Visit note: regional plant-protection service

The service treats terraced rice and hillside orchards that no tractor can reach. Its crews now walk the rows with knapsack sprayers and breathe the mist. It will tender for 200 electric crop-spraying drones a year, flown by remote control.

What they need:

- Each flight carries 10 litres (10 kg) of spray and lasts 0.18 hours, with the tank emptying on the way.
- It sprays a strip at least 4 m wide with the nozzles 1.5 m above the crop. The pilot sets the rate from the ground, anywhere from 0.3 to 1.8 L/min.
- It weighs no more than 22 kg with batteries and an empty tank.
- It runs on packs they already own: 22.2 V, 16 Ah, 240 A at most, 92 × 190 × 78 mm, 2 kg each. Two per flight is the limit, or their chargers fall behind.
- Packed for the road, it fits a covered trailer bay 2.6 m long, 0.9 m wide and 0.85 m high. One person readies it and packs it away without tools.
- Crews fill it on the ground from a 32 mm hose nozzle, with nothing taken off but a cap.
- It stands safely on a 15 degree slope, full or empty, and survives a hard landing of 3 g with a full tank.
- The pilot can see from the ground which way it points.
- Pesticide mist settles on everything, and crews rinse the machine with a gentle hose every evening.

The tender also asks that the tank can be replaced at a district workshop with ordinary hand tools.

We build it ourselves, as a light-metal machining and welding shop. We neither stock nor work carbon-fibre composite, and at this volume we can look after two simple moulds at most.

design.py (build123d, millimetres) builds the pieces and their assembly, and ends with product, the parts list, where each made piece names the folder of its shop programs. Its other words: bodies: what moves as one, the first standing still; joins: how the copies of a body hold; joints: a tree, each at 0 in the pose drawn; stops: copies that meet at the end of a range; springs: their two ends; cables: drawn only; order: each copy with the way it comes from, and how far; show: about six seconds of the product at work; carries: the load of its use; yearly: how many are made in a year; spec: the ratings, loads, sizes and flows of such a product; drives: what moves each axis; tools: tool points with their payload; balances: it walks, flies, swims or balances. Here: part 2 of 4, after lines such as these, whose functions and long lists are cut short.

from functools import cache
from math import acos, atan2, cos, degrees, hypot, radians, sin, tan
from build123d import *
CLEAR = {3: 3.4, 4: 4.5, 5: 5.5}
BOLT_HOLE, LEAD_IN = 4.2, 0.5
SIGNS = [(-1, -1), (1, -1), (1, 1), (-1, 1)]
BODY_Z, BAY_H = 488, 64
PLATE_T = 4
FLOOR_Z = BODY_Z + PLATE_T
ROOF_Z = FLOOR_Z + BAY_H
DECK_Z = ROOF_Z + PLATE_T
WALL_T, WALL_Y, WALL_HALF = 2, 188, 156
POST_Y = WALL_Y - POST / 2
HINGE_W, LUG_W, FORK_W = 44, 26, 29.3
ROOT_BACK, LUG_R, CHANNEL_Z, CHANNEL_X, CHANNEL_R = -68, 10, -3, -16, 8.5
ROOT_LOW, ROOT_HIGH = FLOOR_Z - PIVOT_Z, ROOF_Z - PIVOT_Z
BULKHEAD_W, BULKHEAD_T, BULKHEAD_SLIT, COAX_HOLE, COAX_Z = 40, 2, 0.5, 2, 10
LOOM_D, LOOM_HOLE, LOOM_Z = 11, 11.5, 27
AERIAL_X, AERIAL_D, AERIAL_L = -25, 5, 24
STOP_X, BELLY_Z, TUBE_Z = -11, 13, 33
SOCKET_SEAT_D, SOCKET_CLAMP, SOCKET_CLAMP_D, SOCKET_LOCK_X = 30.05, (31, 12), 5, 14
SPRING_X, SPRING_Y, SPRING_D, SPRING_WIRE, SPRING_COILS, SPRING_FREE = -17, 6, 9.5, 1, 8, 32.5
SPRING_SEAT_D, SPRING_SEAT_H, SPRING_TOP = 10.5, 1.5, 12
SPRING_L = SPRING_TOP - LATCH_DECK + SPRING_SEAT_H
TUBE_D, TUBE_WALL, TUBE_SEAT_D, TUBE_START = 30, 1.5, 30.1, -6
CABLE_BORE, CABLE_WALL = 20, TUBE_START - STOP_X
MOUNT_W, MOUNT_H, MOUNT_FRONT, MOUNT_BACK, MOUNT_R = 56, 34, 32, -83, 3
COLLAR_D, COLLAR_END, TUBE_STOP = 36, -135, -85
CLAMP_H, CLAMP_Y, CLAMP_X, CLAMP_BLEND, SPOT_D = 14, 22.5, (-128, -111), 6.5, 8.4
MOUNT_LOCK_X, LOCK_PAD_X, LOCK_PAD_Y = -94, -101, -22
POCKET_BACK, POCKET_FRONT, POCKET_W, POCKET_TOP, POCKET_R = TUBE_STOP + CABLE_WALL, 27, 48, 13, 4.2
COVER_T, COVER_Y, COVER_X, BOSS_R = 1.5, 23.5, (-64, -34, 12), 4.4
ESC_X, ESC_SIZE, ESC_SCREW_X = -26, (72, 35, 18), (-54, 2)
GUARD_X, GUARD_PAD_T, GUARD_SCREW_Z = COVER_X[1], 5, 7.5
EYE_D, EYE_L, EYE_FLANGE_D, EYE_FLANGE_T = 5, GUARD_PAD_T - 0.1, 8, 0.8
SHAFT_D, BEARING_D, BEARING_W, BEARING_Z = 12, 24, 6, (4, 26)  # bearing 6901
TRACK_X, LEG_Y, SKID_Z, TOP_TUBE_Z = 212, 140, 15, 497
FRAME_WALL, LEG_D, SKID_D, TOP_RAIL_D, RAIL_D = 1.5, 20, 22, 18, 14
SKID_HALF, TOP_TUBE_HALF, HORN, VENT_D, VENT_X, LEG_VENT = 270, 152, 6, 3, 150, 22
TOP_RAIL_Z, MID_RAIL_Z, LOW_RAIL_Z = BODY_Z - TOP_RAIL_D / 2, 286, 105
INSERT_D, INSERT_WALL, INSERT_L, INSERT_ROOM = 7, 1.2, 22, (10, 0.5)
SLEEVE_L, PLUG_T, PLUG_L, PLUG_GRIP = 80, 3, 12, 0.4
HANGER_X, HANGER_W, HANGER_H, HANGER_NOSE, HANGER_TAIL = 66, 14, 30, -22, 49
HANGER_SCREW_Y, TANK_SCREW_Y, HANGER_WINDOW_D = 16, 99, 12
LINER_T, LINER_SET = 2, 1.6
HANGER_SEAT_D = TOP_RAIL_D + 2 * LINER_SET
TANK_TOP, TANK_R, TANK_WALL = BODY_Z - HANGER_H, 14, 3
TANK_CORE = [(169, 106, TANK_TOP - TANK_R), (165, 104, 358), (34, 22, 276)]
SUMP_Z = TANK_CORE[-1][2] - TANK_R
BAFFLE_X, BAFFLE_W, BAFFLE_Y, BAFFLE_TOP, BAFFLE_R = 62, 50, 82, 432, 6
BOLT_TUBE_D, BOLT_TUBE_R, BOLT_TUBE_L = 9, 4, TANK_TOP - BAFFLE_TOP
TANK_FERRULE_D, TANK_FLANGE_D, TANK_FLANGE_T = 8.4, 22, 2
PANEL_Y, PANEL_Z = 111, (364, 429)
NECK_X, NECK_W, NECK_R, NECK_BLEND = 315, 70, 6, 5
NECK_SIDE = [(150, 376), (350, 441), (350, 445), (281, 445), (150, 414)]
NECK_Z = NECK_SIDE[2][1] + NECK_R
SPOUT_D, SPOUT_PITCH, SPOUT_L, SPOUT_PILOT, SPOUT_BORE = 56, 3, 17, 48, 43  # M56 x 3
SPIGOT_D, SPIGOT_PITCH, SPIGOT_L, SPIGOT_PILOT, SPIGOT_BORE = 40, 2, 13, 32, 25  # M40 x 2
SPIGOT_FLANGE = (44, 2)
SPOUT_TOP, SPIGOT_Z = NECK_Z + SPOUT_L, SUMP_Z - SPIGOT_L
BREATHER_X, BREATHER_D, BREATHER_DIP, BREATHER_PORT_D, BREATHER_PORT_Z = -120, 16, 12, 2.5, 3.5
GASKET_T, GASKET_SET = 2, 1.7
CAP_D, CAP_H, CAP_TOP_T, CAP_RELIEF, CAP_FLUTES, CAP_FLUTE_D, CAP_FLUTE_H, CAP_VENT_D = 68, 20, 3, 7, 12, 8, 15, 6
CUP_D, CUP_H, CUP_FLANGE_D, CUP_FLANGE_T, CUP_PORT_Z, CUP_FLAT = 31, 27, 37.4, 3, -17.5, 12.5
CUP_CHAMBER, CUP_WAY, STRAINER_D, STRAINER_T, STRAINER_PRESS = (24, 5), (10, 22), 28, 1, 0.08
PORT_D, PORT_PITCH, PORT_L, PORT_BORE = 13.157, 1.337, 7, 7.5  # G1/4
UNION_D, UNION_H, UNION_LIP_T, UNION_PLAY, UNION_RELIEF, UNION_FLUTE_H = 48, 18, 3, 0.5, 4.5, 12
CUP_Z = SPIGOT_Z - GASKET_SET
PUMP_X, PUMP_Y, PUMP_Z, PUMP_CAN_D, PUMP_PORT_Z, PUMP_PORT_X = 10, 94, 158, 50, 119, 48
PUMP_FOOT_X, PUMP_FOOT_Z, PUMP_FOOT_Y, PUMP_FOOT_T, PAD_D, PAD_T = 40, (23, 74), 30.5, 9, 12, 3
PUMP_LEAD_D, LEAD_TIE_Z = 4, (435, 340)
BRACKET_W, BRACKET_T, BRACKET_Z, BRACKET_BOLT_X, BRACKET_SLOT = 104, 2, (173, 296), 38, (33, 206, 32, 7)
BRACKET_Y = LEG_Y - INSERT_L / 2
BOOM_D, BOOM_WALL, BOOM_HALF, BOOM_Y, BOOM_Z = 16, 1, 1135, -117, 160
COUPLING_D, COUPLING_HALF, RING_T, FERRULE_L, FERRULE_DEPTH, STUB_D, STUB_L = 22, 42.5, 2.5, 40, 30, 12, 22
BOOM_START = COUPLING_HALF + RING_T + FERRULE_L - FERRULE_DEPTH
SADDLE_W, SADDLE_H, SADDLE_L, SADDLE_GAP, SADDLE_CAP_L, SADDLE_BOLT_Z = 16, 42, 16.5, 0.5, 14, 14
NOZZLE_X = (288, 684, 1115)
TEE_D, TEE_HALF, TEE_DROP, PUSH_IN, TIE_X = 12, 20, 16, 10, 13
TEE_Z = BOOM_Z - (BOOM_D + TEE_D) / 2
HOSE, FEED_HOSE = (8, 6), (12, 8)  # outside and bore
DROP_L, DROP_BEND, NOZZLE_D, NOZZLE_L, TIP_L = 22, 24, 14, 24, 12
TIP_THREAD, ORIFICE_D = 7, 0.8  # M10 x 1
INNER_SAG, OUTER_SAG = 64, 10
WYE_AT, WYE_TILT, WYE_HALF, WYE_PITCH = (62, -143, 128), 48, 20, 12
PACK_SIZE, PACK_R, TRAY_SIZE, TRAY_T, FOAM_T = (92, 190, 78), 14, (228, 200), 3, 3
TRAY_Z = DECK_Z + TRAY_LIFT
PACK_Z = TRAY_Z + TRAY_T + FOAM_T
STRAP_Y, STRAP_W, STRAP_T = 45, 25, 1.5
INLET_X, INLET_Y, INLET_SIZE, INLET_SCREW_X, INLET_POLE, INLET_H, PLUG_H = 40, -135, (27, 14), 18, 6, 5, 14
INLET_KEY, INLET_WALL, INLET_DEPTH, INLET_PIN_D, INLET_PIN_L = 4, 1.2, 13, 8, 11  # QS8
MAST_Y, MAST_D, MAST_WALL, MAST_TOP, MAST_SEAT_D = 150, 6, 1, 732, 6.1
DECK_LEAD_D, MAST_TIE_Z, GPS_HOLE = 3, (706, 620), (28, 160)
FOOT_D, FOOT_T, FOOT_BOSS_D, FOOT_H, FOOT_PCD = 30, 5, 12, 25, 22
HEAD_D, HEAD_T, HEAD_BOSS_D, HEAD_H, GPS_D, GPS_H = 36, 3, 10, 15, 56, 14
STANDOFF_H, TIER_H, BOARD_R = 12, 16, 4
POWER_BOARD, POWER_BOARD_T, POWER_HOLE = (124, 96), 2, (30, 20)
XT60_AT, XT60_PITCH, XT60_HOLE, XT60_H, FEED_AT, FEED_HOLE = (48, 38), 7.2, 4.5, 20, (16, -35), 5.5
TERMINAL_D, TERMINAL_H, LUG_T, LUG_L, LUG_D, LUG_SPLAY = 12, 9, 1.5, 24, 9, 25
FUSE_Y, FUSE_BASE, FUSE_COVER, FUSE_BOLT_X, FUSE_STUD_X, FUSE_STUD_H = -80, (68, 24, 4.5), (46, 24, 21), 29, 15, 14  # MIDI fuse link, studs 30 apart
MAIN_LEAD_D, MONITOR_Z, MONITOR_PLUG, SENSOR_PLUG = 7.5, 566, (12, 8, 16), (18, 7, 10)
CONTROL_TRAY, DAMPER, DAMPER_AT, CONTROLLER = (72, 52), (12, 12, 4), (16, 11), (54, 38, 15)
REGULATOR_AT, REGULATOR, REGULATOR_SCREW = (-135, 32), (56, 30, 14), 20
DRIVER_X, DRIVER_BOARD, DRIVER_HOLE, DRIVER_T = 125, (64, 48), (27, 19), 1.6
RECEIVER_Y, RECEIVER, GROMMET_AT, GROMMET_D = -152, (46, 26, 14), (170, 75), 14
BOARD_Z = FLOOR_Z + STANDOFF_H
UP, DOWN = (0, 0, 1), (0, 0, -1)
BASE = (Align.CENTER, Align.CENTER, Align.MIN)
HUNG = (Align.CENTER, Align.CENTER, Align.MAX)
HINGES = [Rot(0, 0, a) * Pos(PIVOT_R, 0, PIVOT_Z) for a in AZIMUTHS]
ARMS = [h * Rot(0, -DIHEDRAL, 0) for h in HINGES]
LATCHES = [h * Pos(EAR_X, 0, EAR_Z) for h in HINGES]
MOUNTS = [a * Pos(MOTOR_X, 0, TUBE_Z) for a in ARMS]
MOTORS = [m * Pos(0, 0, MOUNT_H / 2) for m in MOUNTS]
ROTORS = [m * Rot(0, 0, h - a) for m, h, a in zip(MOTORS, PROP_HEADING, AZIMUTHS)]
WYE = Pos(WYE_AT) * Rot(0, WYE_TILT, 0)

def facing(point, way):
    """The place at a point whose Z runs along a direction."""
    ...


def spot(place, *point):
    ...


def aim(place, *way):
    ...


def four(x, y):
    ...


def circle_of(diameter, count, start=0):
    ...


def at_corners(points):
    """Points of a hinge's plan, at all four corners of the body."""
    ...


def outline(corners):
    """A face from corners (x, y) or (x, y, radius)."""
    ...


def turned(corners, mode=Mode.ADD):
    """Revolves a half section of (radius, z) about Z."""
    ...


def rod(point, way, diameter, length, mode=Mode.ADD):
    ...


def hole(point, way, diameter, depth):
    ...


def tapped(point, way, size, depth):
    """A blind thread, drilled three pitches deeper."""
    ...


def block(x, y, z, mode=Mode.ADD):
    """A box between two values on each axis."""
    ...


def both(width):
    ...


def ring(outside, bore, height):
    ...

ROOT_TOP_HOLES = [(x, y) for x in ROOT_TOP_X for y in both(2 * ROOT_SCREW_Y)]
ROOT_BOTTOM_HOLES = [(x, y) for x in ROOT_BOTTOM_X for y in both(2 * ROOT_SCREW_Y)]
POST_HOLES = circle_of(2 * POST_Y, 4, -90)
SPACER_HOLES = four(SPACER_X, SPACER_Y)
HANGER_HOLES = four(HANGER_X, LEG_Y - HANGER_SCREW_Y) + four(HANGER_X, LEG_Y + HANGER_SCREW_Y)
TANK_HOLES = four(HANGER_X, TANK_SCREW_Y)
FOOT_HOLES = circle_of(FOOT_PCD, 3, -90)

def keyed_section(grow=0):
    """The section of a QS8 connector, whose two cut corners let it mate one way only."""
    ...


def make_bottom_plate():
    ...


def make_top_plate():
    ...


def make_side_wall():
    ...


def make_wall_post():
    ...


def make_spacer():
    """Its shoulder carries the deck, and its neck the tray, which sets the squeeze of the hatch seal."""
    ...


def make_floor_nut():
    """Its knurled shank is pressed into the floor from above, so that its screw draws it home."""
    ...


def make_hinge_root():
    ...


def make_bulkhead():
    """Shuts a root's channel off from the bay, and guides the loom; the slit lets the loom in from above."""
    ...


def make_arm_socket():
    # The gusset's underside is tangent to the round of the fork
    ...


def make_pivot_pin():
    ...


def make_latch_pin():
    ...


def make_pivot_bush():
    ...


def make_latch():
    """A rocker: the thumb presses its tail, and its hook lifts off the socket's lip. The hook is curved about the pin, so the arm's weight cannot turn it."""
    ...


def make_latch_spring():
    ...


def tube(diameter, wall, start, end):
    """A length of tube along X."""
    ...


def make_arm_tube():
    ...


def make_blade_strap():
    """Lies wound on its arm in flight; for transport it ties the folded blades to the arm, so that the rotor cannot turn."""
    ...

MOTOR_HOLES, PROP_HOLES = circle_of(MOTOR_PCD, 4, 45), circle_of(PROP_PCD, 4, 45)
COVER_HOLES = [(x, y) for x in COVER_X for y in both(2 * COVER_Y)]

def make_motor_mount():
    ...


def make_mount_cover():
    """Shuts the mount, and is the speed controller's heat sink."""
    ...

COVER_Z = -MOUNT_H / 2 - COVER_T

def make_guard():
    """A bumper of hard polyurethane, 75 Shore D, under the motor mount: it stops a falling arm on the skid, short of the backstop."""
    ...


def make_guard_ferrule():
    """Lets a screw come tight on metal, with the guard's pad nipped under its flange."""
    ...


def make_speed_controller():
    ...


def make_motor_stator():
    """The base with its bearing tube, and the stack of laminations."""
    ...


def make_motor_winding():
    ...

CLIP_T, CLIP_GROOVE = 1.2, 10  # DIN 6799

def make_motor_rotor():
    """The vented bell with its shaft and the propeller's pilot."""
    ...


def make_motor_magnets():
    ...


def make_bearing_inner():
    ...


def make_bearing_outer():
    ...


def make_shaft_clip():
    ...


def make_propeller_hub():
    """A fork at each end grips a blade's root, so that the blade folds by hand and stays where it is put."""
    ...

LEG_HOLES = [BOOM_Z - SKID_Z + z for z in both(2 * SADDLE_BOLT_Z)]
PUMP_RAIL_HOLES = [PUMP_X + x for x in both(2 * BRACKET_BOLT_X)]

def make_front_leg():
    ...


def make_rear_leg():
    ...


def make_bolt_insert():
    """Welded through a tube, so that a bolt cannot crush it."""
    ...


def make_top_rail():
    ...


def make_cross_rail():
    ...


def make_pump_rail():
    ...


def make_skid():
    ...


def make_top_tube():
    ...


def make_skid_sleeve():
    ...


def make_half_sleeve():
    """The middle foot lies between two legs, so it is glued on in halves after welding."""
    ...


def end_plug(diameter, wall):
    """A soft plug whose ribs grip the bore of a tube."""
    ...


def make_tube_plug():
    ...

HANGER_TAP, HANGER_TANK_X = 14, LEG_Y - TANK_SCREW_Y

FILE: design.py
def make_hanger():
    """Clamps a top rail to the body, and carries the tank under its tail; all its screws go in from below. The origin is on the rail's axis."""
    top, low = TOP_RAIL_D / 2, TOP_RAIL_D / 2 - HANGER_H
    with BuildPart() as part:
        with BuildSketch(Plane.XZ):
            add(outline([(HANGER_NOSE, top), (HANGER_NOSE, low, 2), (HANGER_TAIL, low, 2), (HANGER_TAIL, top)]))
            with Locations((0, top)):
                SlotCenterToCenter(TOP_RAIL_D, HANGER_SEAT_D, rotation=90, mode=Mode.SUBTRACT)
            with Locations(((HANGER_SCREW_Y + HANGER_TANK_X) / 2, (top + low) / 2)):
                SlotOverall(HANGER_H - 10, HANGER_WINDOW_D, rotation=90, mode=Mode.SUBTRACT)
        extrude(amount=HANGER_W / 2, both=True)
        for x in both(2 * HANGER_SCREW_Y):
            hole((x, 0, low), UP, CLEAR[4], HANGER_H)
        tapped((HANGER_TANK_X, 0, low), UP, 5, HANGER_TAP)
    return part.part


def make_rail_liner():
    """Lies in a hanger's seat, and presses the rail against the body."""
    with BuildPart() as part:
        tube(HANGER_SEAT_D, LINER_T, -HANGER_W / 2, HANGER_W / 2)
        split(bisect_by=Plane.XY)
    return part.part


# ---------------------------------------------------------------- tank
def grown(core, radius):
    """A core swollen all round, which rounds each of its edges."""
    return offset(core, radius, kind=Kind.ARC, mode=Mode.PRIVATE)


def creases(shape):
    """The edges at which two faces meet at an angle."""
    faces = {}
    for face in shape.faces():
        for edge in face.edges():
            faces.setdefault(edge, []).append(face)
    return ShapeList(e for e, f in faces.items() if len(f) == 2 and f[0].normal_at(e @ 0.5).dot(f[1].normal_at(e @ 0.5)) < 0.995)


def recess(width, heights, floor, inset):
    """What a recess takes from the tank's rear face."""
    with BuildPart() as part:
        with BuildSketch(Plane.XZ.offset(inset - floor)):
            with Locations((0, sum(heights) / 2)):
                RectangleRounded(width + 2 * inset, heights[1] - heights[0] + 2 * inset, BAFFLE_R + 2 + inset)
        extrude(amount=-floor)
        fillet(part.faces().sort_by(Axis.Y)[0].edges(), BAFFLE_R + inset)
    return part.part


@cache
def tank_form(inset):
    """The tank's outside, or with an inset the room inside its wall."""
    with BuildPart() as bowl:
        for plane, i, mode in ((Plane.XZ, 0, Mode.ADD), (Plane.YZ, 1, Mode.INTERSECT)):
            with BuildSketch(plane):
                add(outline([(row[i], row[2]) for row in TANK_CORE] + [(-row[i], row[2]) for row in TANK_CORE[::-1]]))
            extrude(amount=TRACK_X, both=True, mode=mode)
    with BuildPart() as neck:
        with BuildSketch(Plane.XZ):
            add(outline(NECK_SIDE))
        extrude(amount=NECK_W, both=True)
        with BuildSketch():
            SlotCenterToCenter(2 * NECK_X, NECK_W - 2 * NECK_R)
        extrude(amount=BODY_Z, mode=Mode.INTERSECT)
    panel = recess(2 * BAFFLE_X, PANEL_Z, PANEL_Y, inset)
    baffle = recess(BAFFLE_W, (SUMP_Z, BAFFLE_TOP), BAFFLE_Y, inset)
    with BuildPart() as part:
        add(grown(bowl.part, TANK_R - inset))
        add(grown(neck.part, NECK_R - inset))
        fillet(creases(part.part), NECK_BLEND + inset)
        # Two deep flutes in each face are the baffles
        with PolarLocations(0, 2):
            add(panel, mode=Mode.SUBTRACT)
            with Locations((-BAFFLE_X, 0, 0), (BAFFLE_X, 0, 0)):
                add(baffle, mode=Mode.SUBTRACT)
        fillet(creases(part.part), BAFFLE_R - inset)
        # A moulded tube joins each flute's ceiling to the roof, so that the tank's screws stay out of the liquid
        for x, y in TANK_HOLES:
            hole((x, y, BAFFLE_TOP), UP, BOLT_TUBE_D + 2 * inset, BOLT_TUBE_L)
        fillet(creases(part.part), BOLT_TUBE_R - inset)
    return part.part


def make_tank():
    outside, room = tank_form(0), tank_form(TANK_WALL)
    with BuildPart() as part:
        add(outside)
        add(room, mode=Mode.SUBTRACT)
        hole((NECK_X, 0, NECK_Z), DOWN, SPOUT_PILOT, TANK_WALL + 1)
        hole((0, 0, SUMP_Z), UP, SPIGOT_PILOT, TANK_WALL + 1)
        hole((BREATHER_X, 0, TANK_TOP), DOWN, BREATHER_D, TANK_WALL + 1)
    return part.part


def make_tank_ferrule():
    """Its flange carries the tank, and its barrel lets the screw come tight on the hanger."""
    r, bore = TANK_FERRULE_D / 2, CLEAR[5] / 2
    with BuildPart() as part:
        turned([(bore, -TANK_FLANGE_T), (TANK_FLANGE_D / 2, -TANK_FLANGE_T), (TANK_FLANGE_D / 2, 0), (r, 0), (r, BOLT_TUBE_L - 0.3), (r - 0.3, BOLT_TUBE_L), (bore, BOLT_TUBE_L)])
    return part.part


def make_breather():
    """Lets out the air above the filler neck's mouth; its float shuts it when the tank holds 10 litres."""
    r = BREATHER_D / 2
    with BuildPart() as part:
        turned([(0, 8), (r, 8, 3), (r, 2), (r + 3, 2), (r + 3, 0), (r, 0), (r, -TANK_WALL), (r + 0.7, -TANK_WALL), (r - 1, -TANK_WALL - 3), (r - 1, -BREATHER_DIP), (r - 3, -BREATHER_DIP), (r - 3, 6), (0, 6)])
        for way in ((1, 0, 0), (0, 1, 0), (-1, 0, 0), (0, -1, 0)):
            hole((0, 0, BREATHER_PORT_Z), way, BREATHER_PORT_D, r + 1)
    return part.part


def weld_neck(diameter, pitch, length, pilot, bore, flange=None):
    """A threaded neck whose pilot and face are fused to the tank with a stepped heating tool, as the shop's rotomoulding holds no thread"""
    r, foot = diameter / 2, [(diameter / 2, 0)]
    if flange:
        root, relief = r - 0.75 * pitch, flange[1] + 1.5 * pitch
        foot = [(flange[0] / 2, 0), (flange[0] / 2, flange[1]), (root, flange[1]), (root, relief), (r, relief)]
    with BuildPart() as part:
        turned([(bore / 2, -TANK_WALL), (pilot / 2, -TANK_WALL), (pilot / 2, 0), *foot, (r, length - 1), (r - 1, length), (bore / 2, length)])
    return part.part


def make_spout():
    return weld_neck(SPOUT_D, SPOUT_PITCH, SPOUT_L, SPOUT_PILOT, SPOUT_BORE)


def make_spigot():
    return weld_neck(SPIGOT_D, SPIGOT_PITCH, SPIGOT_L, SPIGOT_PILOT, SPIGOT_BORE, SPIGOT_FLANGE)


CAP_SECTION = [
    (CAP_VENT_D / 2, 0), (CAP_D / 2 - 1, 0), (CAP_D / 2, -1), (CAP_D / 2, -CAP_H), (SPOUT_D / 2, -CAP_H), (SPOUT_D / 2, -CAP_TOP_T - CAP_RELIEF),
    (SPOUT_D / 2 + 0.5, -CAP_TOP_T - CAP_RELIEF), (SPOUT_D / 2 + 0.5, -CAP_TOP_T), (CAP_VENT_D / 2, -CAP_TOP_T),
]
CAP_FLUTE_AT = circle_of(CAP_D + CAP_FLUTE_D - 3, CAP_FLUTES)


def make_filler_cap():
    with BuildPart() as part:
        turned(CAP_SECTION)
        for x, y in CAP_FLUTE_AT:
            hole((x, y, 0), DOWN, CAP_FLUTE_D, CAP_FLUTE_H)
    return part.part


def make_cap_gasket():
    return ring(SPOUT_D, SPOUT_BORE, GASKET_T)


def make_cap_vent():
    with BuildPart() as part:
        turned([(0, 1.5), (5, 1.5, 1), (5, 0), (CAP_VENT_D / 2, 0), (CAP_VENT_D / 2, -CAP_TOP_T), (CAP_VENT_D / 2 + 0.6, -CAP_TOP_T), (2.5, -CAP_TOP_T - 2), (1, -CAP_TOP_T - 2), (1, 0.5), (0, 0.5)])
    return part.part


CUP_SECTION = [
    (STRAINER_D / 2, 0), (CUP_FLANGE_D / 2, 0), (CUP_FLANGE_D / 2, -CUP_FLANGE_T), (CUP_D / 2, -CUP_FLANGE_T), (CUP_D / 2, 1 - CUP_H), (CUP_D / 2 - 1, -CUP_H), (0, -CUP_H), (0, -CUP_WAY[1]),
    (CUP_WAY[0] / 2, -CUP_WAY[1]), (CUP_WAY[0] / 2, -CUP_CHAMBER[1]), (CUP_CHAMBER[0] / 2, -CUP_CHAMBER[1]), (CUP_CHAMBER[0] / 2, -STRAINER_T), (STRAINER_D / 2, -STRAINER_T),
]
CUP_FLAT_TOP = -CUP_FLANGE_T - UNION_LIP_T - 1


def make_sump_cup():
    """Hangs by its flange in the union nut, so that its port can be aimed before the nut is tightened."""
    with BuildPart() as part:
        turned(CUP_SECTION)
        block((-CUP_D, -CUP_FLAT), both(CUP_D), (-CUP_H, CUP_FLAT_TOP), Mode.SUBTRACT)
        hole((-CUP_FLAT, 0, CUP_PORT_Z), (1, 0, 0), PORT_D, PORT_L + 2)
        hole((-CUP_FLAT, 0, CUP_PORT_Z), (1, 0, 0), PORT_D - PORT_PITCH, CUP_FLAT + 2)
    return part.part


UNION_TOP, UNION_BORE = UNION_H - UNION_LIP_T, CUP_D + UNION_PLAY
UNION_SECTION = [
    (UNION_BORE / 2, 0), (UNION_BORE / 2, -UNION_LIP_T), (UNION_D / 2 - 1, -UNION_LIP_T), (UNION_D / 2, 1 - UNION_LIP_T), (UNION_D / 2, UNION_TOP), (SPIGOT_D / 2, UNION_TOP),
    (SPIGOT_D / 2, UNION_RELIEF), (SPIGOT_D / 2 + 0.5, UNION_RELIEF), (SPIGOT_D / 2 + 0.5, 0),
]
UNION_FLUTE_AT = circle_of(UNION_D + CAP_FLUTE_D - 2.5, CAP_FLUTES)


def make_union_nut():
    """The origin is on the lip that carries the cup."""
    with BuildPart() as part:
        turned(UNION_SECTION)
        for x, y in UNION_FLUTE_AT:
            hole((x, y, -UNION_LIP_T), UP, CAP_FLUTE_D, UNION_FLUTE_H)
    return part.part


def make_sump_gasket():
    return ring(CUP_FLANGE_D, SPIGOT_BORE, GASKET_T)


def make_strainer():
    with BuildPart() as part:
        with BuildSketch():
            Circle((STRAINER_D + STRAINER_PRESS) / 2)
            with GridLocations(4, 4, 5, 5):
                Rectangle(3.2, 3.2, mode=Mode.SUBTRACT)
        extrude(amount=STRAINER_T)
    return part.part


OUTLET_L = 28


def make_outlet_fitting():
    bore, hose_r = PORT_BORE / 2, FEED_HOSE[0] / 2
    with BuildPart() as part:
        with BuildSketch():
            RegularPolygon(8.5, 6, major_radius=False, rotation=30)
        extrude(amount=7)
        turned([(0, -PORT_L), (PORT_D / 2, -PORT_L), (PORT_D / 2, 0), (8, 0), (8, 9), (9.5, 11), (9.5, OUTLET_L - 3), (8, OUTLET_L - 3), (8, OUTLET_L), (0, OUTLET_L)])
        turned([(0, -PORT_L), (bore, -PORT_L), (bore, OUTLET_L - PUSH_IN), (hose_r, OUTLET_L - PUSH_IN), (hose_r, OUTLET_L), (0, OUTLET_L)], Mode.SUBTRACT)
    return part.part


# ---------------------------------------------------------------- pump
PUMP_FEET = [(x, z) for z in PUMP_FOOT_Z for x in both(2 * PUMP_FOOT_X)]


def make_pump_body():
    """Motor can with its field magnets, wobble housing, diaphragm and valve head."""
    with BuildPart() as part:
        turned([(0, 0), (PUMP_CAN_D / 2, 0, 2), (PUMP_CAN_D / 2, 80), (28, 84), (28, 104), (30, 104), (30, 132, 5), (0, 132)])
        for z in PUMP_FOOT_Z:
            block(both(2 * PUMP_FOOT_X + 12), (PUMP_FOOT_Y - PUMP_FOOT_T, PUMP_FOOT_Y), (z - 6, z + 6))
            block(both(24), (0, PUMP_FOOT_Y), (z - 6, z + 6))
        rod((-PUMP_PORT_X, 0, PUMP_PORT_Z), (1, 0, 0), 18, 2 * PUMP_PORT_X)
        # Rooms of the armature and the wobble plate, and the way through the valve chamber
        turned([(0, 2), (4.02, 2), (4.02, 8), (22, 8), (22, 18), (17, 18), (17, 62), (22, 62), (22, 74), (4.02, 74), (4.02, 86), (24, 86), (24, 104), (0, 104)], Mode.SUBTRACT)
        hole((0, 0, 107), UP, 44, 18)
        hole((-PUMP_PORT_X, 0, PUMP_PORT_Z), (1, 0, 0), FEED_HOSE[1], 2 * PUMP_PORT_X)
        for side in (-1, 1):
            hole((side * PUMP_PORT_X, 0, PUMP_PORT_Z), (-side, 0, 0), FEED_HOSE[0], PUSH_IN)
        for x, z in PUMP_FEET:
            hole((x, PUMP_FOOT_Y, z), (0, -1, 0), CLEAR[4], PUMP_FOOT_T)
    return part.part


def make_pump_rotor():
    with BuildPart() as part:
        turned([(0, 2), (4, 2), (4, 10), (8, 10), (8, 18), (16.5, 20), (16.5, 60), (12, 66), (4, 66), (4, 87), (9, 87), (9, 96), (0, 96)])
        with Locations(Pos(0, 0, 98) * Rot(4, 0, 0)):
            Cylinder(21, 6)
    return part.part


def make_pump_bracket():
    with BuildPart() as part:
        with BuildSketch():
            with Locations((0, sum(BRACKET_Z) / 2 - PUMP_Z)):
                RectangleRounded(BRACKET_W, BRACKET_Z[1] - BRACKET_Z[0], 6)
            with Locations([(x, BRACKET_SLOT[1] - PUMP_Z) for x in both(2 * BRACKET_SLOT[0])]):
                SlotOverall(*BRACKET_SLOT[2:], rotation=90, mode=Mode.SUBTRACT)
            with Locations(PUMP_FEET + [(x, MID_RAIL_Z - PUMP_Z) for x in both(2 * BRACKET_BOLT_X)]):
                Circle(CLEAR[4] / 2, mode=Mode.SUBTRACT)
        extrude(amount=BRACKET_T)
    return part.part


def make_pump_pad():
    return ring(PAD_D, 4, PAD_T)


# ---------------------------------------------------------------- boom
def make_boom_tube():
    with BuildPart() as part:
        tube(BOOM_D, BOOM_WALL, BOOM_START, BOOM_HALF)
    return part.part


def make_boom_plug():
    return end_plug(BOOM_D, BOOM_WALL)


COUPLING_TAP = 23
COUPLING_SECTION = [(0, -COUPLING_HALF), (COUPLING_D / 2 - 1, -COUPLING_HALF), (COUPLING_D / 2, 1 - COUPLING_HALF), (COUPLING_D / 2, COUPLING_HALF - 1), (COUPLING_D / 2 - 1, COUPLING_HALF), (0, COUPLING_HALF)]


def make_boom_coupling():
    with BuildPart() as part:
        turned(COUPLING_SECTION)
        for side in (-1, 1):
            tapped((0, 0, side * COUPLING_HALF), (0, 0, -side), STUB_D, COUPLING_TAP)
    return part.part


FERRULE_SEAT_D, STUB_RELIEF = BOOM_D + 0.15, (9.4, 3.5)
FERRULE_SECTION = [
    (0, -STUB_L), (STUB_D / 2 - 1.2, -STUB_L), (STUB_D / 2, 1.2 - STUB_L), (STUB_D / 2, -STUB_RELIEF[1]), (STUB_RELIEF[0] / 2, -STUB_RELIEF[1]), (STUB_RELIEF[0] / 2, 0),
    (COUPLING_D / 2 - 1, 0), (COUPLING_D / 2, 1), (COUPLING_D / 2, FERRULE_L - 4), (COUPLING_D / 2 - 1.5, FERRULE_L),
    (FERRULE_SEAT_D / 2 + LEAD_IN, FERRULE_L), (FERRULE_SEAT_D / 2, FERRULE_L - LEAD_IN), (FERRULE_SEAT_D / 2, FERRULE_L - FERRULE_DEPTH), (0, FERRULE_L - FERRULE_DEPTH),
]


def make_boom_ferrule():
    with BuildPart() as part:
        turned(FERRULE_SECTION)
    return part.part


def make_boom_saddle():
    """Lies between a leg and the boom. The origin is on the boom's axis."""
    with BuildPart() as part:
        block(both(SADDLE_W), (-SADDLE_L, -SADDLE_GAP), both(SADDLE_H))
        hole((-SADDLE_W, 0, 0), (1, 0, 0), BOOM_D, 2 * SADDLE_W)
        hole((0, -LEG_Y - BOOM_Y, -SADDLE_H), UP, LEG_D, 2 * SADDLE_H)
        for z in both(2 * SADDLE_BOLT_Z):
            hole((0, 0, z), (0, -1, 0), CLEAR[4], SADDLE_L)
            hole((0, -LEG_Y - BOOM_Y, z), (0, 1, 0), INSERT_ROOM[0], INSERT_L / 2 + INSERT_ROOM[1])
    return part.part


def make_boom_cap():
    """Stands clear of the saddle, so that its two bolts squeeze the boom."""
    with BuildPart() as part:
        block(both(SADDLE_W), (SADDLE_GAP, SADDLE_CAP_L), both(SADDLE_H))
        chamfer(part.edges().filter_by(Axis.X).group_by(Axis.Y)[-1], 2)
        hole((-SADDLE_W, 0, 0), (1, 0, 0), BOOM_D, 2 * SADDLE_W)
        for z in both(2 * SADDLE_BOLT_Z):
            hole((0, 0, z), (0, 1, 0), 4, SADDLE_CAP_L)
    return part.part


def make_hose_tee():
    with BuildPart() as part:
        rod((-TEE_HALF, 0, 0), (1, 0, 0), TEE_D, 2 * TEE_HALF)
        rod((0, 0, 0), DOWN, TEE_D - 1, TEE_DROP)
        hole((-TEE_HALF, 0, 0), (1, 0, 0), HOSE[1], 2 * TEE_HALF)
        hole((0, 0, 0), DOWN, HOSE[1] - 1, TEE_DROP)
        for mouth, way in (((-TEE_HALF, 0, 0), (1, 0, 0)), ((TEE_HALF, 0, 0), (-1, 0, 0)), ((0, 0, -TEE_DROP), UP)):
            hole(mouth, way, HOSE[0], PUSH_IN)
    return part.part


def make_blanking_plug():
    with BuildPart() as part:
        turned([(0, -PUSH_IN), (HOSE[0] / 2, -PUSH_IN), (HOSE[0] / 2, 10), (2.5, 14), (0, 14)])
    return part.part


def make_hose_wye():
    with BuildPart() as part:
        rod((0, 0, 0), UP, 18, WYE_HALF)
        with BuildSketch(Plane.XY.offset(4)):
            SlotCenterToCenter(WYE_PITCH, 13)
        extrude(amount=-WYE_HALF - 4)
        hole((0, 0, 0), UP, FEED_HOSE[1], WYE_HALF)
        hole((0, 0, WYE_HALF), DOWN, FEED_HOSE[0], PUSH_IN)
        block(both(WYE_PITCH + 6), both(7), (-4, 1), Mode.SUBTRACT)
        for x in both(WYE_PITCH):
            hole((x, 0, -3), DOWN, HOSE[1], WYE_HALF)
            hole((x, 0, -WYE_HALF), UP, HOSE[0], PUSH_IN)
    return part.part


def cable_tie(large, small):
    """Drawn round a tube along X, and a smaller one that lies under it."""
    drop = -(large + small) / 2
    lean = acos((large - small) / (large + small))
    with BuildPart() as part:
        with BuildSketch(Plane.YZ):
            for grow, mode in ((1, Mode.ADD), (0, Mode.SUBTRACT)):
                upper, lower = large / 2 + grow, small / 2 + grow
                a, b = (upper * sin(lean), -upper * cos(lean)), (lower * sin(lean), drop - lower * cos(lean))
                with BuildLine():
                    ThreePointArc(a, (0, upper), (-a[0], a[1]))
                    Line((-a[0], a[1]), (-b[0], b[1]))
                    ThreePointArc((-b[0], b[1]), (0, drop - lower), b)
                    Line(b, a)
                make_face(mode=mode)
        extrude(amount=1.8, both=True)
        block(both(6), both(6), (large / 2 + 0.3, large / 2 + 4.5))
    return part.part


def make_cable_tie():
    return cable_tie(BOOM_D, TEE_D)


def make_lead_tie():
    return cable_tie(LEG_D, PUMP_LEAD_D)


def make_mast_tie():
    return cable_tie(MAST_D, DECK_LEAD_D)


def hose(size, start, leaves, through, end, arrives):
    """A hose from one fitting's mouth to another's, pushed home in both. No bend is tighter than three diameters."""
    start, end, leaves, arrives = Vector(start), Vector(end), Vector(leaves).normalized(), Vector(arrives).normalized()
    # Its middle line is a chain of arcs, two between each pair of points; it passes a point as the circle through it and its neighbours does
    points = [start, *map(Vector, through), end]
    ways = [((q - p) / (q - p).dot(q - p) + (r - q) / (r - q).dot(r - q)).normalized() for p, q, r in zip(points, points[1:], points[2:])]
    marks = list(zip(points, [leaves, *ways, arrives]))
    with BuildPart() as part:
        with BuildLine() as line:
            Line(start - leaves * PUSH_IN, start)
            for (p, u), (q, v) in zip(marks, marks[1:]):
                chord = q - p
                along, turn = chord.dot(u + v), 2 * (1 - u.dot(v))
                reach = chord.dot(chord) / (along + (along**2 + turn * chord.dot(chord)) ** 0.5)
                knee = (p + u * reach + q - v * reach) / 2
                TangentArc(p, knee, tangent=u)
                TangentArc(q, knee, tangent=-v)
            Line(end, end + arrives * PUSH_IN)
        with BuildSketch(Plane(start - leaves * PUSH_IN, z_dir=leaves)):
            Circle(size[0] / 2)
            Circle(size[1] / 2, mode=Mode.SUBTRACT)
        sweep(path=line.wire())
    return part.part


def make_suction_hose():
    z, port = CUP_Z + CUP_PORT_Z, PUMP_Z + PUMP_PORT_Z
    return hose(FEED_HOSE, (-CUP_FLAT - OUTLET_L, 0, z), (-1, 0, 0), [(-110, 4, 228), (-152, 36, 228), (-150, 78, 252), (-105, PUMP_Y, port)], (PUMP_X - PUMP_PORT_X, PUMP_Y, port), (1, 0, 0))


def make_feed_hose():
    port = PUMP_Z + PUMP_PORT_Z
    return hose(FEED_HOSE, (PUMP_X + PUMP_PORT_X, PUMP_Y, port), (1, 0, 0), [(122, 66, 268), (148, 0, 240), (142, -80, 208), (120, -126, 176)], spot(WYE, 0, 0, WYE_HALF), aim(WYE, *DOWN))


def make_left_branch():
    return hose(HOSE, spot(WYE, -WYE_PITCH / 2, 0, -WYE_HALF), aim(WYE, *DOWN), [(0, -136, 104), (-70, -122, 104), (-150, -110, 115), (-215, -112, 133)], (TEE_HALF - NOZZLE_X[0], BOOM_Y, TEE_Z), (-1, 0, 0))


def make_right_branch():
    return hose(HOSE, spot(WYE, WYE_PITCH / 2, 0, -WYE_HALF), aim(WYE, *DOWN), [(20, -114, 99), (42, -78, 107), (86, -75, 111), (150, -110, 115), (215, -112, 133)], (NOZZLE_X[0] - TEE_HALF, BOOM_Y, TEE_Z), (1, 0, 0))


def boom_hose(span, sag):
    """Hangs between two tees; the origin is midway between them."""
    return hose(HOSE, (TEE_HALF - span / 2, 0, 0), (1, 0, 0), [(0, 0, -sag)], (span / 2 - TEE_HALF, 0, 0), (1, 0, 0))


def make_inner_hose():
    return boom_hose(NOZZLE_X[1] - NOZZLE_X[0], INNER_SAG)


def make_outer_hose():
    return boom_hose(NOZZLE_X[2] - NOZZLE_X[1], OUTER_SAG)


def drop_end(bend):
    """The nozzle's place below a tee, at the end of a hose that leans out by an angle."""
    radius = DROP_L / radians(bend) if bend else 0
    return Pos(radius * (1 - cos(radians(bend))), 0, -TEE_DROP - (radius * sin(radians(bend)) if bend else DROP_L)) * Rot(0, -bend, 0)


def make_straight_drop():
    with BuildPart() as part:
        rod((0, 0, PUSH_IN - TEE_DROP), DOWN, HOSE[0], DROP_L + 2 * PUSH_IN)
        hole((0, 0, PUSH_IN - TEE_DROP), DOWN, HOSE[1], DROP_L + 2 * PUSH_IN)
    return part.part


def make_splayed_drop():
    end = drop_end(DROP_BEND)
    return hose(HOSE, (0, 0, -TEE_DROP), DOWN, [], end.position, aim(end, *DOWN))


def make_nozzle_body():
    with BuildPart() as part:
        turned([(HOSE[0] / 2, 0), (5.5, 0), (5.5, -6), (NOZZLE_D / 2, -8), (NOZZLE_D / 2, -NOZZLE_L), (5, -NOZZLE_L), (5, TIP_THREAD - NOZZLE_L), (4, TIP_THREAD - NOZZLE_L), (4, -12), (2.5, -12), (2.5, -PUSH_IN), (HOSE[0] / 2, -PUSH_IN)])
    return part.part


def make_nozzle_filter():
    """A slotted strainer that houses the anti-drip valve"""
    with BuildPart() as part:
        turned([(1.5, 0), (4, 0), (4, 1), (3, 1), (3, 4.5), (0, 4.5), (0, 3.8), (1.5, 3.8)])
        block(both(8), both(1.6), (1.5, 3.5), Mode.SUBTRACT)
        block(both(1.6), both(8), (1.5, 3.5), Mode.SUBTRACT)
    return part.part


def make_nozzle_tip():
    """Sprays a hollow cone, which is the same however the nozzle turns on its hose."""
    with BuildPart() as part:
        turned([(2, TIP_THREAD), (5, TIP_THREAD), (5, 0), (NOZZLE_D / 2, 0), (NOZZLE_D / 2, -7), (4, -TIP_L), (2, -TIP_L), (ORIFICE_D / 2, 1.5 - TIP_L), (ORIFICE_D / 2, 3 - TIP_L), (2, 5 - TIP_L)])
    return part.part


# ---------------------------------------------------------------- supply and control
def make_battery():
    """A pack in its padded case."""
    with BuildPart() as part:
        Box(*PACK_SIZE, align=BASE)
        fillet(part.edges().filter_by(Axis.Y).group_by(Axis.Z)[-1], PACK_R)
        fillet(part.edges().filter_by(Axis.Y).group_by(Axis.Z)[0], 5)
        fillet(part.faces().filter_by(Axis.Y).edges(), 4)
    return part.part


def make_battery_strap():
    """Runs over both packs, with each end looped round the tray's edge through a slot. The origin is at the packs' underside."""
    x, edge, high, low = PACK_SIZE[0], TRAY_SIZE[0] / 2, PACK_SIZE[2], TRAY_Z - PACK_Z
    with BuildPart() as part:
        with BuildSketch(Plane.XZ):
            for grow, mode in ((STRAP_T, Mode.ADD), (0, Mode.SUBTRACT)):
                add(outline([(-x - grow, low), (x + grow, low), (x + grow, high + grow, PACK_R + grow), (-x - grow, high + grow, PACK_R + grow)]), mode=mode)
            with Locations([(side * (x + STRAP_T + edge) / 2, low + TRAY_T / 2) for side in (-1, 1)]):
                RectangleRounded(edge - x + STRAP_T, TRAY_T + 2 * STRAP_T, STRAP_T)
                Rectangle(edge - x - STRAP_T, TRAY_T, mode=Mode.SUBTRACT)
        extrude(amount=STRAP_W / 2, both=True)
        block((x + 0.5, x + 4), both(STRAP_W + 6), (high / 2 - 6, high / 2 + 6))
    return part.part


def make_battery_socket():
    """Stands through the deck, with its pins sunk in a keyed shroud; the origin is on the top plate's underside."""
    top = PLATE_T + INLET_H
    with BuildPart() as part:
        with BuildSketch():
            RectangleRounded(2 * INLET_SCREW_X + 8, INLET_SIZE[1] + 4, 4)
        extrude(amount=-6)
        with BuildSketch(Plane.XY.offset(-12)):
            add(keyed_section())
        extrude(amount=12 + top)
        with BuildSketch(Plane.XY.offset(top)):
            add(keyed_section(-INLET_WALL))
        extrude(amount=-INLET_DEPTH, mode=Mode.SUBTRACT)
        for side in (-1, 1):
            hole((side * INLET_SCREW_X, 0, 0), DOWN, 3, 6)
            rod((side * INLET_POLE, 0, top - INLET_DEPTH), UP, INLET_PIN_D, INLET_PIN_L)
    return part.part


def make_battery_plug():
    """On a pack's leads: its live contacts are sleeves inside the keyed nose."""
    nose = INLET_DEPTH - 0.5
    with BuildPart() as part:
        with BuildSketch():
            add(keyed_section())
        extrude(amount=PLUG_H)
        chamfer(part.faces().sort_by(Axis.Z)[-1].edges(), 1)
        with BuildSketch():
            add(keyed_section(-INLET_WALL - 0.1))
        extrude(amount=-nose)
        for x in both(2 * INLET_POLE):
            hole((x, 0, -nose), UP, INLET_PIN_D, nose)
    return part.part


def make_balance_plug():
    with BuildPart() as part:
        Box(20, 5, 9, align=HUNG)
        for x in both(14):
            block((x - 0.6, x + 0.6), (-3.3, -2.5), (-9, -2))
    return part.part


FOOT_SECTION = [
    (0, 0), (FOOT_D / 2, 0), (FOOT_D / 2, FOOT_T - 0.5), (FOOT_D / 2 - 0.5, FOOT_T), (FOOT_BOSS_D / 2, FOOT_T), (FOOT_BOSS_D / 2, FOOT_H - 1), (FOOT_BOSS_D / 2 - 1, FOOT_H),
    (MAST_SEAT_D / 2, FOOT_H), (MAST_SEAT_D / 2, FOOT_T), (0, FOOT_T),
]
HEAD_SECTION = [
    (0, HEAD_T), (HEAD_D / 2, HEAD_T), (HEAD_D / 2, 1), (HEAD_BOSS_D / 2 + 3, -1), (HEAD_BOSS_D / 2, -5), (HEAD_BOSS_D / 2, HEAD_T - HEAD_H + 1), (HEAD_BOSS_D / 2 - 1, HEAD_T - HEAD_H),
    (MAST_SEAT_D / 2, HEAD_T - HEAD_H), (MAST_SEAT_D / 2, 0), (0, 0),
]
MAST_L = MAST_TOP - DECK_Z - FOOT_T


def make_mast_foot():
    with BuildPart() as part:
        turned(FOOT_SECTION)
        for x, y in FOOT_HOLES:
            hole((x, y, 0), UP, 3, FOOT_T)
    return part.part


def make_mast():
    return ring(MAST_D, MAST_D - 2 * MAST_WALL, MAST_L)


def make_mast_head():
    with BuildPart() as part:
        turned(HEAD_SECTION)
    return part.part


def make_gps():
    with BuildPart() as part:
        turned([(0, 0), (GPS_D / 2 - 6, 0), (GPS_D / 2, 3, 2), (GPS_D / 2, 9, 3), (GPS_D / 2 - 12, GPS_H, 20), (0, GPS_H)])
    return part.part

def board(size, thickness, holes):
    with BuildPart() as part:
        with BuildSketch():
            RectangleRounded(*size, BOARD_R)
            for diameter, points in holes.items():
                with Locations(points):
                    Circle(diameter / 2, mode=Mode.SUBTRACT)
        extrude(amount=thickness)
    return part.part


XT60_PINS = [(x + dx, y) for x, y in four(*XT60_AT) for dx in both(XT60_PITCH)]
FEED_PINS = [(-FEED_AT[0], FEED_AT[1]), FEED_AT]


def make_power_board():
    return board(POWER_BOARD, POWER_BOARD_T, {3.2: four(*POWER_HOLE), XT60_HOLE: XT60_PINS, FEED_HOLE: FEED_PINS})


def make_pump_driver():
    return board(DRIVER_BOARD, DRIVER_T, {3.2: four(*DRIVER_HOLE)})


def make_arm_connector():
    """An XT60 socket with the arm's plug in it"""
    with BuildPart() as part:
        with BuildSketch():
            add(outline([(-7.8, -4), (5, -4), (7.8, -1.6), (7.8, 1.6), (5, 4), (-7.8, 4)]))
        extrude(amount=XT60_H)
        for x in both(XT60_PITCH):
            rod((x, 0, 0), DOWN, XT60_HOLE - 0.2, 3.5)
    return part.part


def make_feed_terminal():
    with BuildPart() as part:
        Cylinder(TERMINAL_D / 2, TERMINAL_H, align=BASE)
        rod((0, 0, 0), DOWN, FEED_HOLE - 0.2, 3.5)
        hole((0, 0, TERMINAL_H), DOWN, 5, TERMINAL_H - 1)
    return part.part


def make_cable_lug():
    with BuildPart() as part:
        with BuildSketch():
            Circle(5.5)
            Rectangle(LUG_D - 2, LUG_L / 2 + 2, align=(Align.CENTER, Align.MAX))
            Circle(2.65, mode=Mode.SUBTRACT)
        extrude(amount=LUG_T)
        rod((0, -LUG_L, LUG_D / 2 - 0.5), (0, 1, 0), LUG_D, LUG_L / 2)
        hole((0, -LUG_L, LUG_D / 2 - 0.5), (0, 1, 0), 5.5, LUG_L / 2 - 2)
    return part.part


def make_main_fuse():
    """The holder, whose cover shuts in the fuse link and its two M5 studs."""
    with BuildPart() as part:
        with BuildSketch():
            RectangleRounded(*FUSE_BASE[:2], 4)
            with Locations((-FUSE_BOLT_X, 0), (FUSE_BOLT_X, 0)):
                Circle(CLEAR[4] / 2, mode=Mode.SUBTRACT)
        extrude(amount=FUSE_BASE[2])
        Box(*FUSE_COVER, align=BASE)
        chamfer(part.faces().sort_by(Axis.Z)[-1].edges(), 1.5)
        for x in both(2 * FUSE_STUD_X):
            hole((x, -FUSE_COVER[1] / 2, FUSE_STUD_H), (0, 1, 0), MAIN_LEAD_D + 0.5, 6)
    return part.part


def make_monitor_plug():
    """A latching plug in its line socket."""
    with BuildPart() as part:
        Box(*MONITOR_PLUG, align=BASE)
        block(both(4), (-MONITOR_PLUG[1] / 2 - 2, 0), (4, 13))
    return part.part


def make_thermistor_plug():
    with BuildPart() as part:
        Box(*SENSOR_PLUG)
        block(both(9), both(3), (0, SENSOR_PLUG[2] / 2 + 1.5))
    return part.part


def module(size, sockets, screws=()):
    """A cased electronic unit with a socket row in each end."""
    with BuildPart() as part:
        Box(*size, align=BASE)
        fillet(part.edges().filter_by(Axis.Z), 2.5)
        chamfer(part.faces().sort_by(Axis.Z)[-1].edges(), 1)
        for side in (-1, 1):
            for k in range(sockets):
                y = (k - (sockets - 1) / 2) * 4
                block((side * (size[0] / 2 - 3), side * size[0]), (y - 1.5, y + 1.5), (size[2] / 2 - 4, size[2] / 2 + 4), Mode.SUBTRACT)
        for x in screws:
            hole((x, 0, 0), UP, 3, 7)
    return part.part


def make_flight_controller():
    return module(CONTROLLER, 7)


def make_receiver():
    return module(RECEIVER, 3)


def make_regulator():
    return module(REGULATOR, 1, both(2 * REGULATOR_SCREW))


def make_aerial():
    """Pushed through a root's floor from inside, until its barb catches under the plate."""
    low = ROOT_LOW - CHANNEL_Z - PLATE_T - AERIAL_L
    with BuildPart() as part:
        turned([(0, 2), (4, 2), (4, 0), (AERIAL_D / 2, 0), (AERIAL_D / 2, low + AERIAL_L), (AERIAL_D / 2 + 0.7, low + AERIAL_L), (AERIAL_D / 2, low + AERIAL_L - 3), (AERIAL_D / 2, low, 2), (0, low)])
    return part.part


def grommet(seat, panel, bore):
    """Slit, so that it goes round a lead whose plug has passed the bare hole."""
    r, rim = seat / 2, seat / 2 + 2
    with BuildPart() as part:
        turned([(bore / 2, -1.5), (r, -1.5), (r + 1, -0.5), (r + 1, 0), (r, 0), (r, panel), (rim, panel), (rim, panel + 1.5), (bore / 2, panel + 1.5)])
    return part.part


def make_floor_grommet():
    return grommet(GROMMET_D, PLATE_T, PUMP_LEAD_D)


def make_deck_grommet():
    return grommet(GROMMET_D, PLATE_T, DECK_LEAD_D)


def make_loom_grommet():
    return grommet(CABLE_BORE, CABLE_WALL, LOOM_D)


def standoff(height, stud=0):
    with BuildPart() as part:
        with BuildSketch():
            RegularPolygon(2.75, 6, major_radius=False)
        extrude(amount=height)
        hole((0, 0, height), DOWN, 3, 8 if stud else height)
        if stud:
            rod((0, 0, 0), DOWN, 3, stud)
    return part.part


# ---------------------------------------------------------------- standard fasteners
def screw(size, length, head, height, key, dome):
    with BuildPart() as part:
        crown = [(head / 2, 0.15 * height), (0.44 * head, 0.5 * height), (0.22 * head + key / 5, height)] if dome else [(head / 2, 0.9 * height), (0.45 * head, height)]
        turned([(0, -length), (0.39 * size, -length), (size / 2, 0.12 * size - length), (size / 2, 0), (head / 2, 0), *crown, (0, height)])
        with BuildSketch(Plane.XY.offset(height)):
            RegularPolygon(key / 2, 6, major_radius=False)
        extrude(amount=-0.55 * height, mode=Mode.SUBTRACT)
    return part.part


@cache
def cap_screw(size, length):
    """ISO 4762"""
    return screw(size, length, {3: 5.5, 4: 7, 5: 8.5}[size], size, {3: 2.5, 4: 3, 5: 4}[size], False)


@cache
def button_screw(size, length):
    """ISO 7380"""
    return screw(size, length, 1.9 * size, 0.55 * size, {3: 2, 4: 2.5, 5: 3}[size], True)


@cache
def locknut(size):
    """ISO 10511"""
    flats, metal, height = {4: (7, 3.2, 5), 5: (8, 4.7, 6.2)}[size]
    with BuildPart() as part:
        with BuildSketch():
            RegularPolygon(flats / 2, 6, major_radius=False)
        extrude(amount=metal)
        Cylinder(0.45 * flats, height, align=BASE)
        hole((0, 0, 0), UP, size, height)
    return part.part


WASHER = {4: (9, 4.3, 0.8), 5: (10, 5.3, 1), 12: (24, 13, RING_T)}  # ISO 7089


# ---------------------------------------------------------------- assembly
ALONG_Y = Rot(0, 0, 90)
SIDES = [Rot(0, 0, 180), Rot(0, 0, 0)]  # left, right
LEGS = [Location(Plane((x, y, SKID_Z), x_dir=UP, z_dir=(0, 1, 0))) for x, y in four(TRACK_X, LEG_Y)]
BOOM_BOLTS = [(x, -LEG_Y, SKID_Z + z) for x in both(2 * TRACK_X) for z in LEG_HOLES]
BRACKET_BOLTS = [(x, LEG_Y, MID_RAIL_Z) for x in PUMP_RAIL_HOLES]
BOOM = Pos(0, BOOM_Y, BOOM_Z)
TEES = [Pos(side * x, BOOM_Y, TEE_Z) for side in (-1, 1) for x in NOZZLE_X]
# Each drop hose: the way it leans, and by how much
DROPS = [(tee * Rot(0, 0, heading), bend) for tee, heading, bend in zip(TEES, (180, 0, 180, 0, 0, 0), (DROP_BEND, 0, DROP_BEND) * 2)]
NOZZLES = [place * drop_end(bend) for place, bend in DROPS]
WALLS = [Rot(0, 0, 90 * k) for k in range(4)]
CAP = Pos(NECK_X, 0, SPOUT_TOP + GASKET_SET + CAP_TOP_T)
INLETS = [Pos(x, INLET_Y, ROOF_Z) for x in both(2 * INLET_X)]
BALANCE_PLUGS = [Pos(-58, -104, 596) * Rot(0, 50, 0), Pos(79, -104, 598) * Rot(0, 35, 0)]
THERMISTOR_PLUGS = [Pos(10, -103, 644), Pos(28, -113, 642)]
LUGS = [Pos(x, y, BOARD_Z + POWER_BOARD_T + TERMINAL_H) * Rot(0, 0, side * LUG_SPLAY) for side, (x, y) in zip((-1, 1), FEED_PINS)]
PUMP_FACE_Y = BRACKET_Y - BRACKET_T
GUARD_EYES = [facing((GUARD_X, y, COVER_Z), DOWN) for y in both(2 * COVER_Y)] + [facing((MOUNT_FRONT, 0, GUARD_SCREW_Z), (1, 0, 0))]
HANGERS = [Pos(i * HANGER_X, j * LEG_Y, TOP_RAIL_Z) * Rot(0, 0, -90 * j) for i, j in SIGNS]

if __name__ == "__main__":
    root, socket, latch, mount, cover = make_hinge_root(), make_arm_socket(), make_latch(), make_motor_mount(), make_mount_cover()
    regulator, plug, hub = make_regulator(), make_tube_plug(), make_propeller_hub()

    def placed(piece, places):
        return [place * piece for place in places]

    def on(frames, points, way):
        """Places at the same points of several frames, with Z along a direction."""
        return [frame * facing(point, way) for frame in frames for point in points]

    def level(points, z, way=UP):
        return [facing((x, y, z), way) for x, y in points]

    assembly = Compound(children=[
        *placed(make_skid(), [Pos(x, 0, SKID_Z) * ALONG_Y for x in both(2 * TRACK_X)]),  # Skid
        *placed(make_front_leg(), LEGS[:2]),  # Front leg
        *placed(make_rear_leg(), LEGS[2:]),  # Rear leg
        *placed(make_bolt_insert(), [Pos(point) * ALONG_Y for point in BOOM_BOLTS + BRACKET_BOLTS]),  # Bolt insert
        *placed(make_top_tube(), [Pos(x, 0, TOP_TUBE_Z) * ALONG_Y for x in both(2 * TRACK_X)]),  # Top tube
        *placed(make_top_rail(), [Pos(0, y, TOP_RAIL_Z) for y in both(2 * LEG_Y)]),  # Top rail
        *placed(make_cross_rail(), [Pos(0, -LEG_Y, MID_RAIL_Z), Pos(0, LEG_Y, LOW_RAIL_Z)]),  # Cross rail
        Pos(0, LEG_Y, MID_RAIL_Z) * make_pump_rail(),  # Pump rail-1
        *placed(make_skid_sleeve(), [Pos(x, y, SKID_Z) * ALONG_Y for x, y in four(TRACK_X, SKID_HALF - SLEEVE_L / 2)]),  # Skid sleeve
        *placed(make_half_sleeve(), [Pos(x, 0, SKID_Z) * ALONG_Y * Rot(a, 0, 0) for a in (0, 180) for x in both(2 * TRACK_X)]),  # Half sleeve
        *placed(plug, [facing((x, y, SKID_Z), (0, y, 0)) for x, y in four(TRACK_X, SKID_HALF)]),  # Skid plug
        *placed(plug, [facing((x, y, TOP_TUBE_Z), (0, y, 0)) for x, y in four(TRACK_X, TOP_TUBE_HALF)]),  # Tube plug
        *placed(make_hanger(), HANGERS),  # Hanger
        *placed(make_rail_liner(), [h * ALONG_Y * Rot(180, 0, 0) for h in HANGERS]),  # Rail liner
        *placed(cap_screw(4, 40), level(HANGER_HOLES, TANK_TOP, DOWN)),  # Hanger screw
        *placed(make_floor_nut(), level(HANGER_HOLES, FLOOR_Z)),  # Floor nut

        Pos(0, 0, BODY_Z) * make_bottom_plate(),  # Bottom plate-1
        Pos(0, 0, ROOF_Z) * make_top_plate(),  # Top plate-1
        *placed(make_side_wall(), [w * Pos(0, -WALL_Y, FLOOR_Z + BAY_H / 2) * Rot(90, 0, 0) for w in WALLS]),  # Side wall
        *placed(make_wall_post(), [w * Pos(0, -POST_Y, FLOOR_Z) * Rot(0, 0, -90) for w in WALLS]),  # Wall post
        *placed(make_spacer(), level(SPACER_HOLES, FLOOR_Z)),  # Spacer
        *placed(button_screw(4, 12), level(at_corners(ROOT_BOTTOM_HOLES) + POST_HOLES + SPACER_HOLES, BODY_Z, DOWN)),  # Floor screw
        *placed(button_screw(4, 12), level(at_corners(ROOT_TOP_HOLES) + POST_HOLES, DECK_Z)),  # Deck screw
        *placed(button_screw(4, 10), on(WALLS, [(0, -WALL_Y - WALL_T, FLOOR_Z + BAY_H / 2)], (0, -1, 0))),  # Wall screw

        *placed(root, HINGES[:2]),  # Front root
        *placed(root, HINGES[2:]),  # Rear root
        *placed(make_pivot_bush(), [h * facing((0, y, 0), (0, y, 0)) for h in HINGES for y in both(LUG_W)]),  # Pivot bush
        *placed(make_bulkhead(), [h * Location(Plane.YZ.offset(ROOT_BACK - BULKHEAD_T)) for h in HINGES]),  # Bulkhead
        *placed(latch, LATCHES[:2]),  # Front latch
        *placed(latch, LATCHES[2:]),  # Rear latch
        *placed(make_latch_pin(), on(LATCHES, [(0, HINGE_W / 2, 0)], (0, 1, 0))),  # Latch pin
        *placed(ring(*WASHER[4]), on(LATCHES, [(0, -HINGE_W / 2, 0)], (0, -1, 0))),  # Latch washer
        *placed(locknut(4), on(LATCHES, [(0, -HINGE_W / 2 - WASHER[4][2], 0)], (0, -1, 0))),  # Latch nut
        *placed(make_latch_spring(), on(LATCHES, [(SPRING_X, y, SPRING_TOP - SPRING_L) for y in both(2 * SPRING_Y)], UP)),  # Latch spring
        *placed(socket, ARMS[:2]),  # Front socket
        *placed(socket, ARMS[2:]),  # Rear socket
        *placed(make_pivot_pin(), on(ARMS, [(0, HINGE_W / 2, 0)], (0, 1, 0))),  # Pivot pin
        *placed(ring(*WASHER[5]), on(ARMS, [(0, -HINGE_W / 2, 0)], (0, -1, 0))),  # Pivot washer
        *placed(locknut(5), on(ARMS, [(0, -HINGE_W / 2 - WASHER[5][2], 0)], (0, -1, 0))),  # Pivot nut
        *placed(button_screw(SOCKET_CLAMP_D, 35), on(ARMS, [(SOCKET_CLAMP[0], HINGE_W / 2, SOCKET_CLAMP[1])], (0, 1, 0))),  # Socket clamp screw
        *placed(button_screw(4, 10), on(ARMS, [(SOCKET_LOCK_X, -HINGE_W / 2, TUBE_Z)], (0, -1, 0))),  # Socket lock screw
        *placed(make_loom_grommet(), on(ARMS, [(TUBE_START, 0, TUBE_Z)], (-1, 0, 0))),  # Socket grommet
        *placed(make_arm_tube(), [a * Pos(TUBE_START, 0, TUBE_Z) for a in ARMS]),  # Arm tube
        *placed(make_blade_strap(), on(MOUNTS, [(COLLAR_END, 0, 0)], (-1, 0, 0))),  # Blade strap
        *placed(mount, MOUNTS[:2]),  # Front mount
        *placed(mount, MOUNTS[2:]),  # Rear mount
        *placed(cap_screw(4, 14), on(MOUNTS, [(x, CLAMP_Y, CLAMP_H / 2) for x in CLAMP_X], UP)),  # Mount clamp screw
        *placed(button_screw(4, 10), on(MOUNTS, [(MOUNT_LOCK_X, LOCK_PAD_Y, 0)], (0, -1, 0))),  # Mount lock screw
        *placed(make_loom_grommet(), on(MOUNTS, [(POCKET_BACK, 0, 0)], (-1, 0, 0))),  # Mount grommet
        *placed(cover, [m * Pos(0, 0, COVER_Z) for m in MOUNTS[:2]]),  # Front cover
        *placed(cover, [m * Pos(0, 0, COVER_Z) for m in MOUNTS[2:]]),  # Rear cover
        *placed(button_screw(3, 8), on(MOUNTS, [(x, y, COVER_Z) for x, y in COVER_HOLES if x != GUARD_X], DOWN)),  # Cover screw
        *placed(make_speed_controller(), [m * Pos(0, 0, -MOUNT_H / 2) for m in MOUNTS]),  # Speed controller
        *placed(button_screw(3, 6), on(MOUNTS, [(x, 0, COVER_Z) for x in ESC_SCREW_X], DOWN)),  # Heat sink screw
        *placed(make_guard(), MOUNTS),  # Guard
        *placed(make_guard_ferrule(), [m * eye for m in MOUNTS for eye in GUARD_EYES]),  # Guard ferrule
        *placed(button_screw(3, 12), [m * eye * Pos(0, 0, EYE_L + EYE_FLANGE_T) for m in MOUNTS for eye in GUARD_EYES[:2]]),  # Guard foot screw
        *placed(button_screw(3, 10), [m * GUARD_EYES[2] * Pos(0, 0, EYE_L + EYE_FLANGE_T) for m in MOUNTS]),  # Guard nose screw
        *placed(make_motor_stator(), MOTORS),  # Motor stator
        *placed(make_motor_winding(), MOTORS),  # Motor winding
        *placed(make_bearing_outer(), on(MOTORS, [(0, 0, z) for z in BEARING_Z], UP)),  # Motor bearing outer
        *placed(make_bearing_inner(), on(MOTORS, [(0, 0, z) for z in BEARING_Z], UP)),  # Motor bearing inner
        *placed(make_motor_rotor(), ROTORS),  # Motor rotor
        *placed(make_motor_magnets(), ROTORS),  # Motor magnets
        *placed(make_shaft_clip(), on(ROTORS, [(0, 0, BEARING_Z[0] - CLIP_T)], UP)),  # Motor shaft clip
        *placed(cap_screw(4, 10), on(MOUNTS, [(x, y, POCKET_TOP) for x, y in MOTOR_HOLES], DOWN)),  # Motor screw
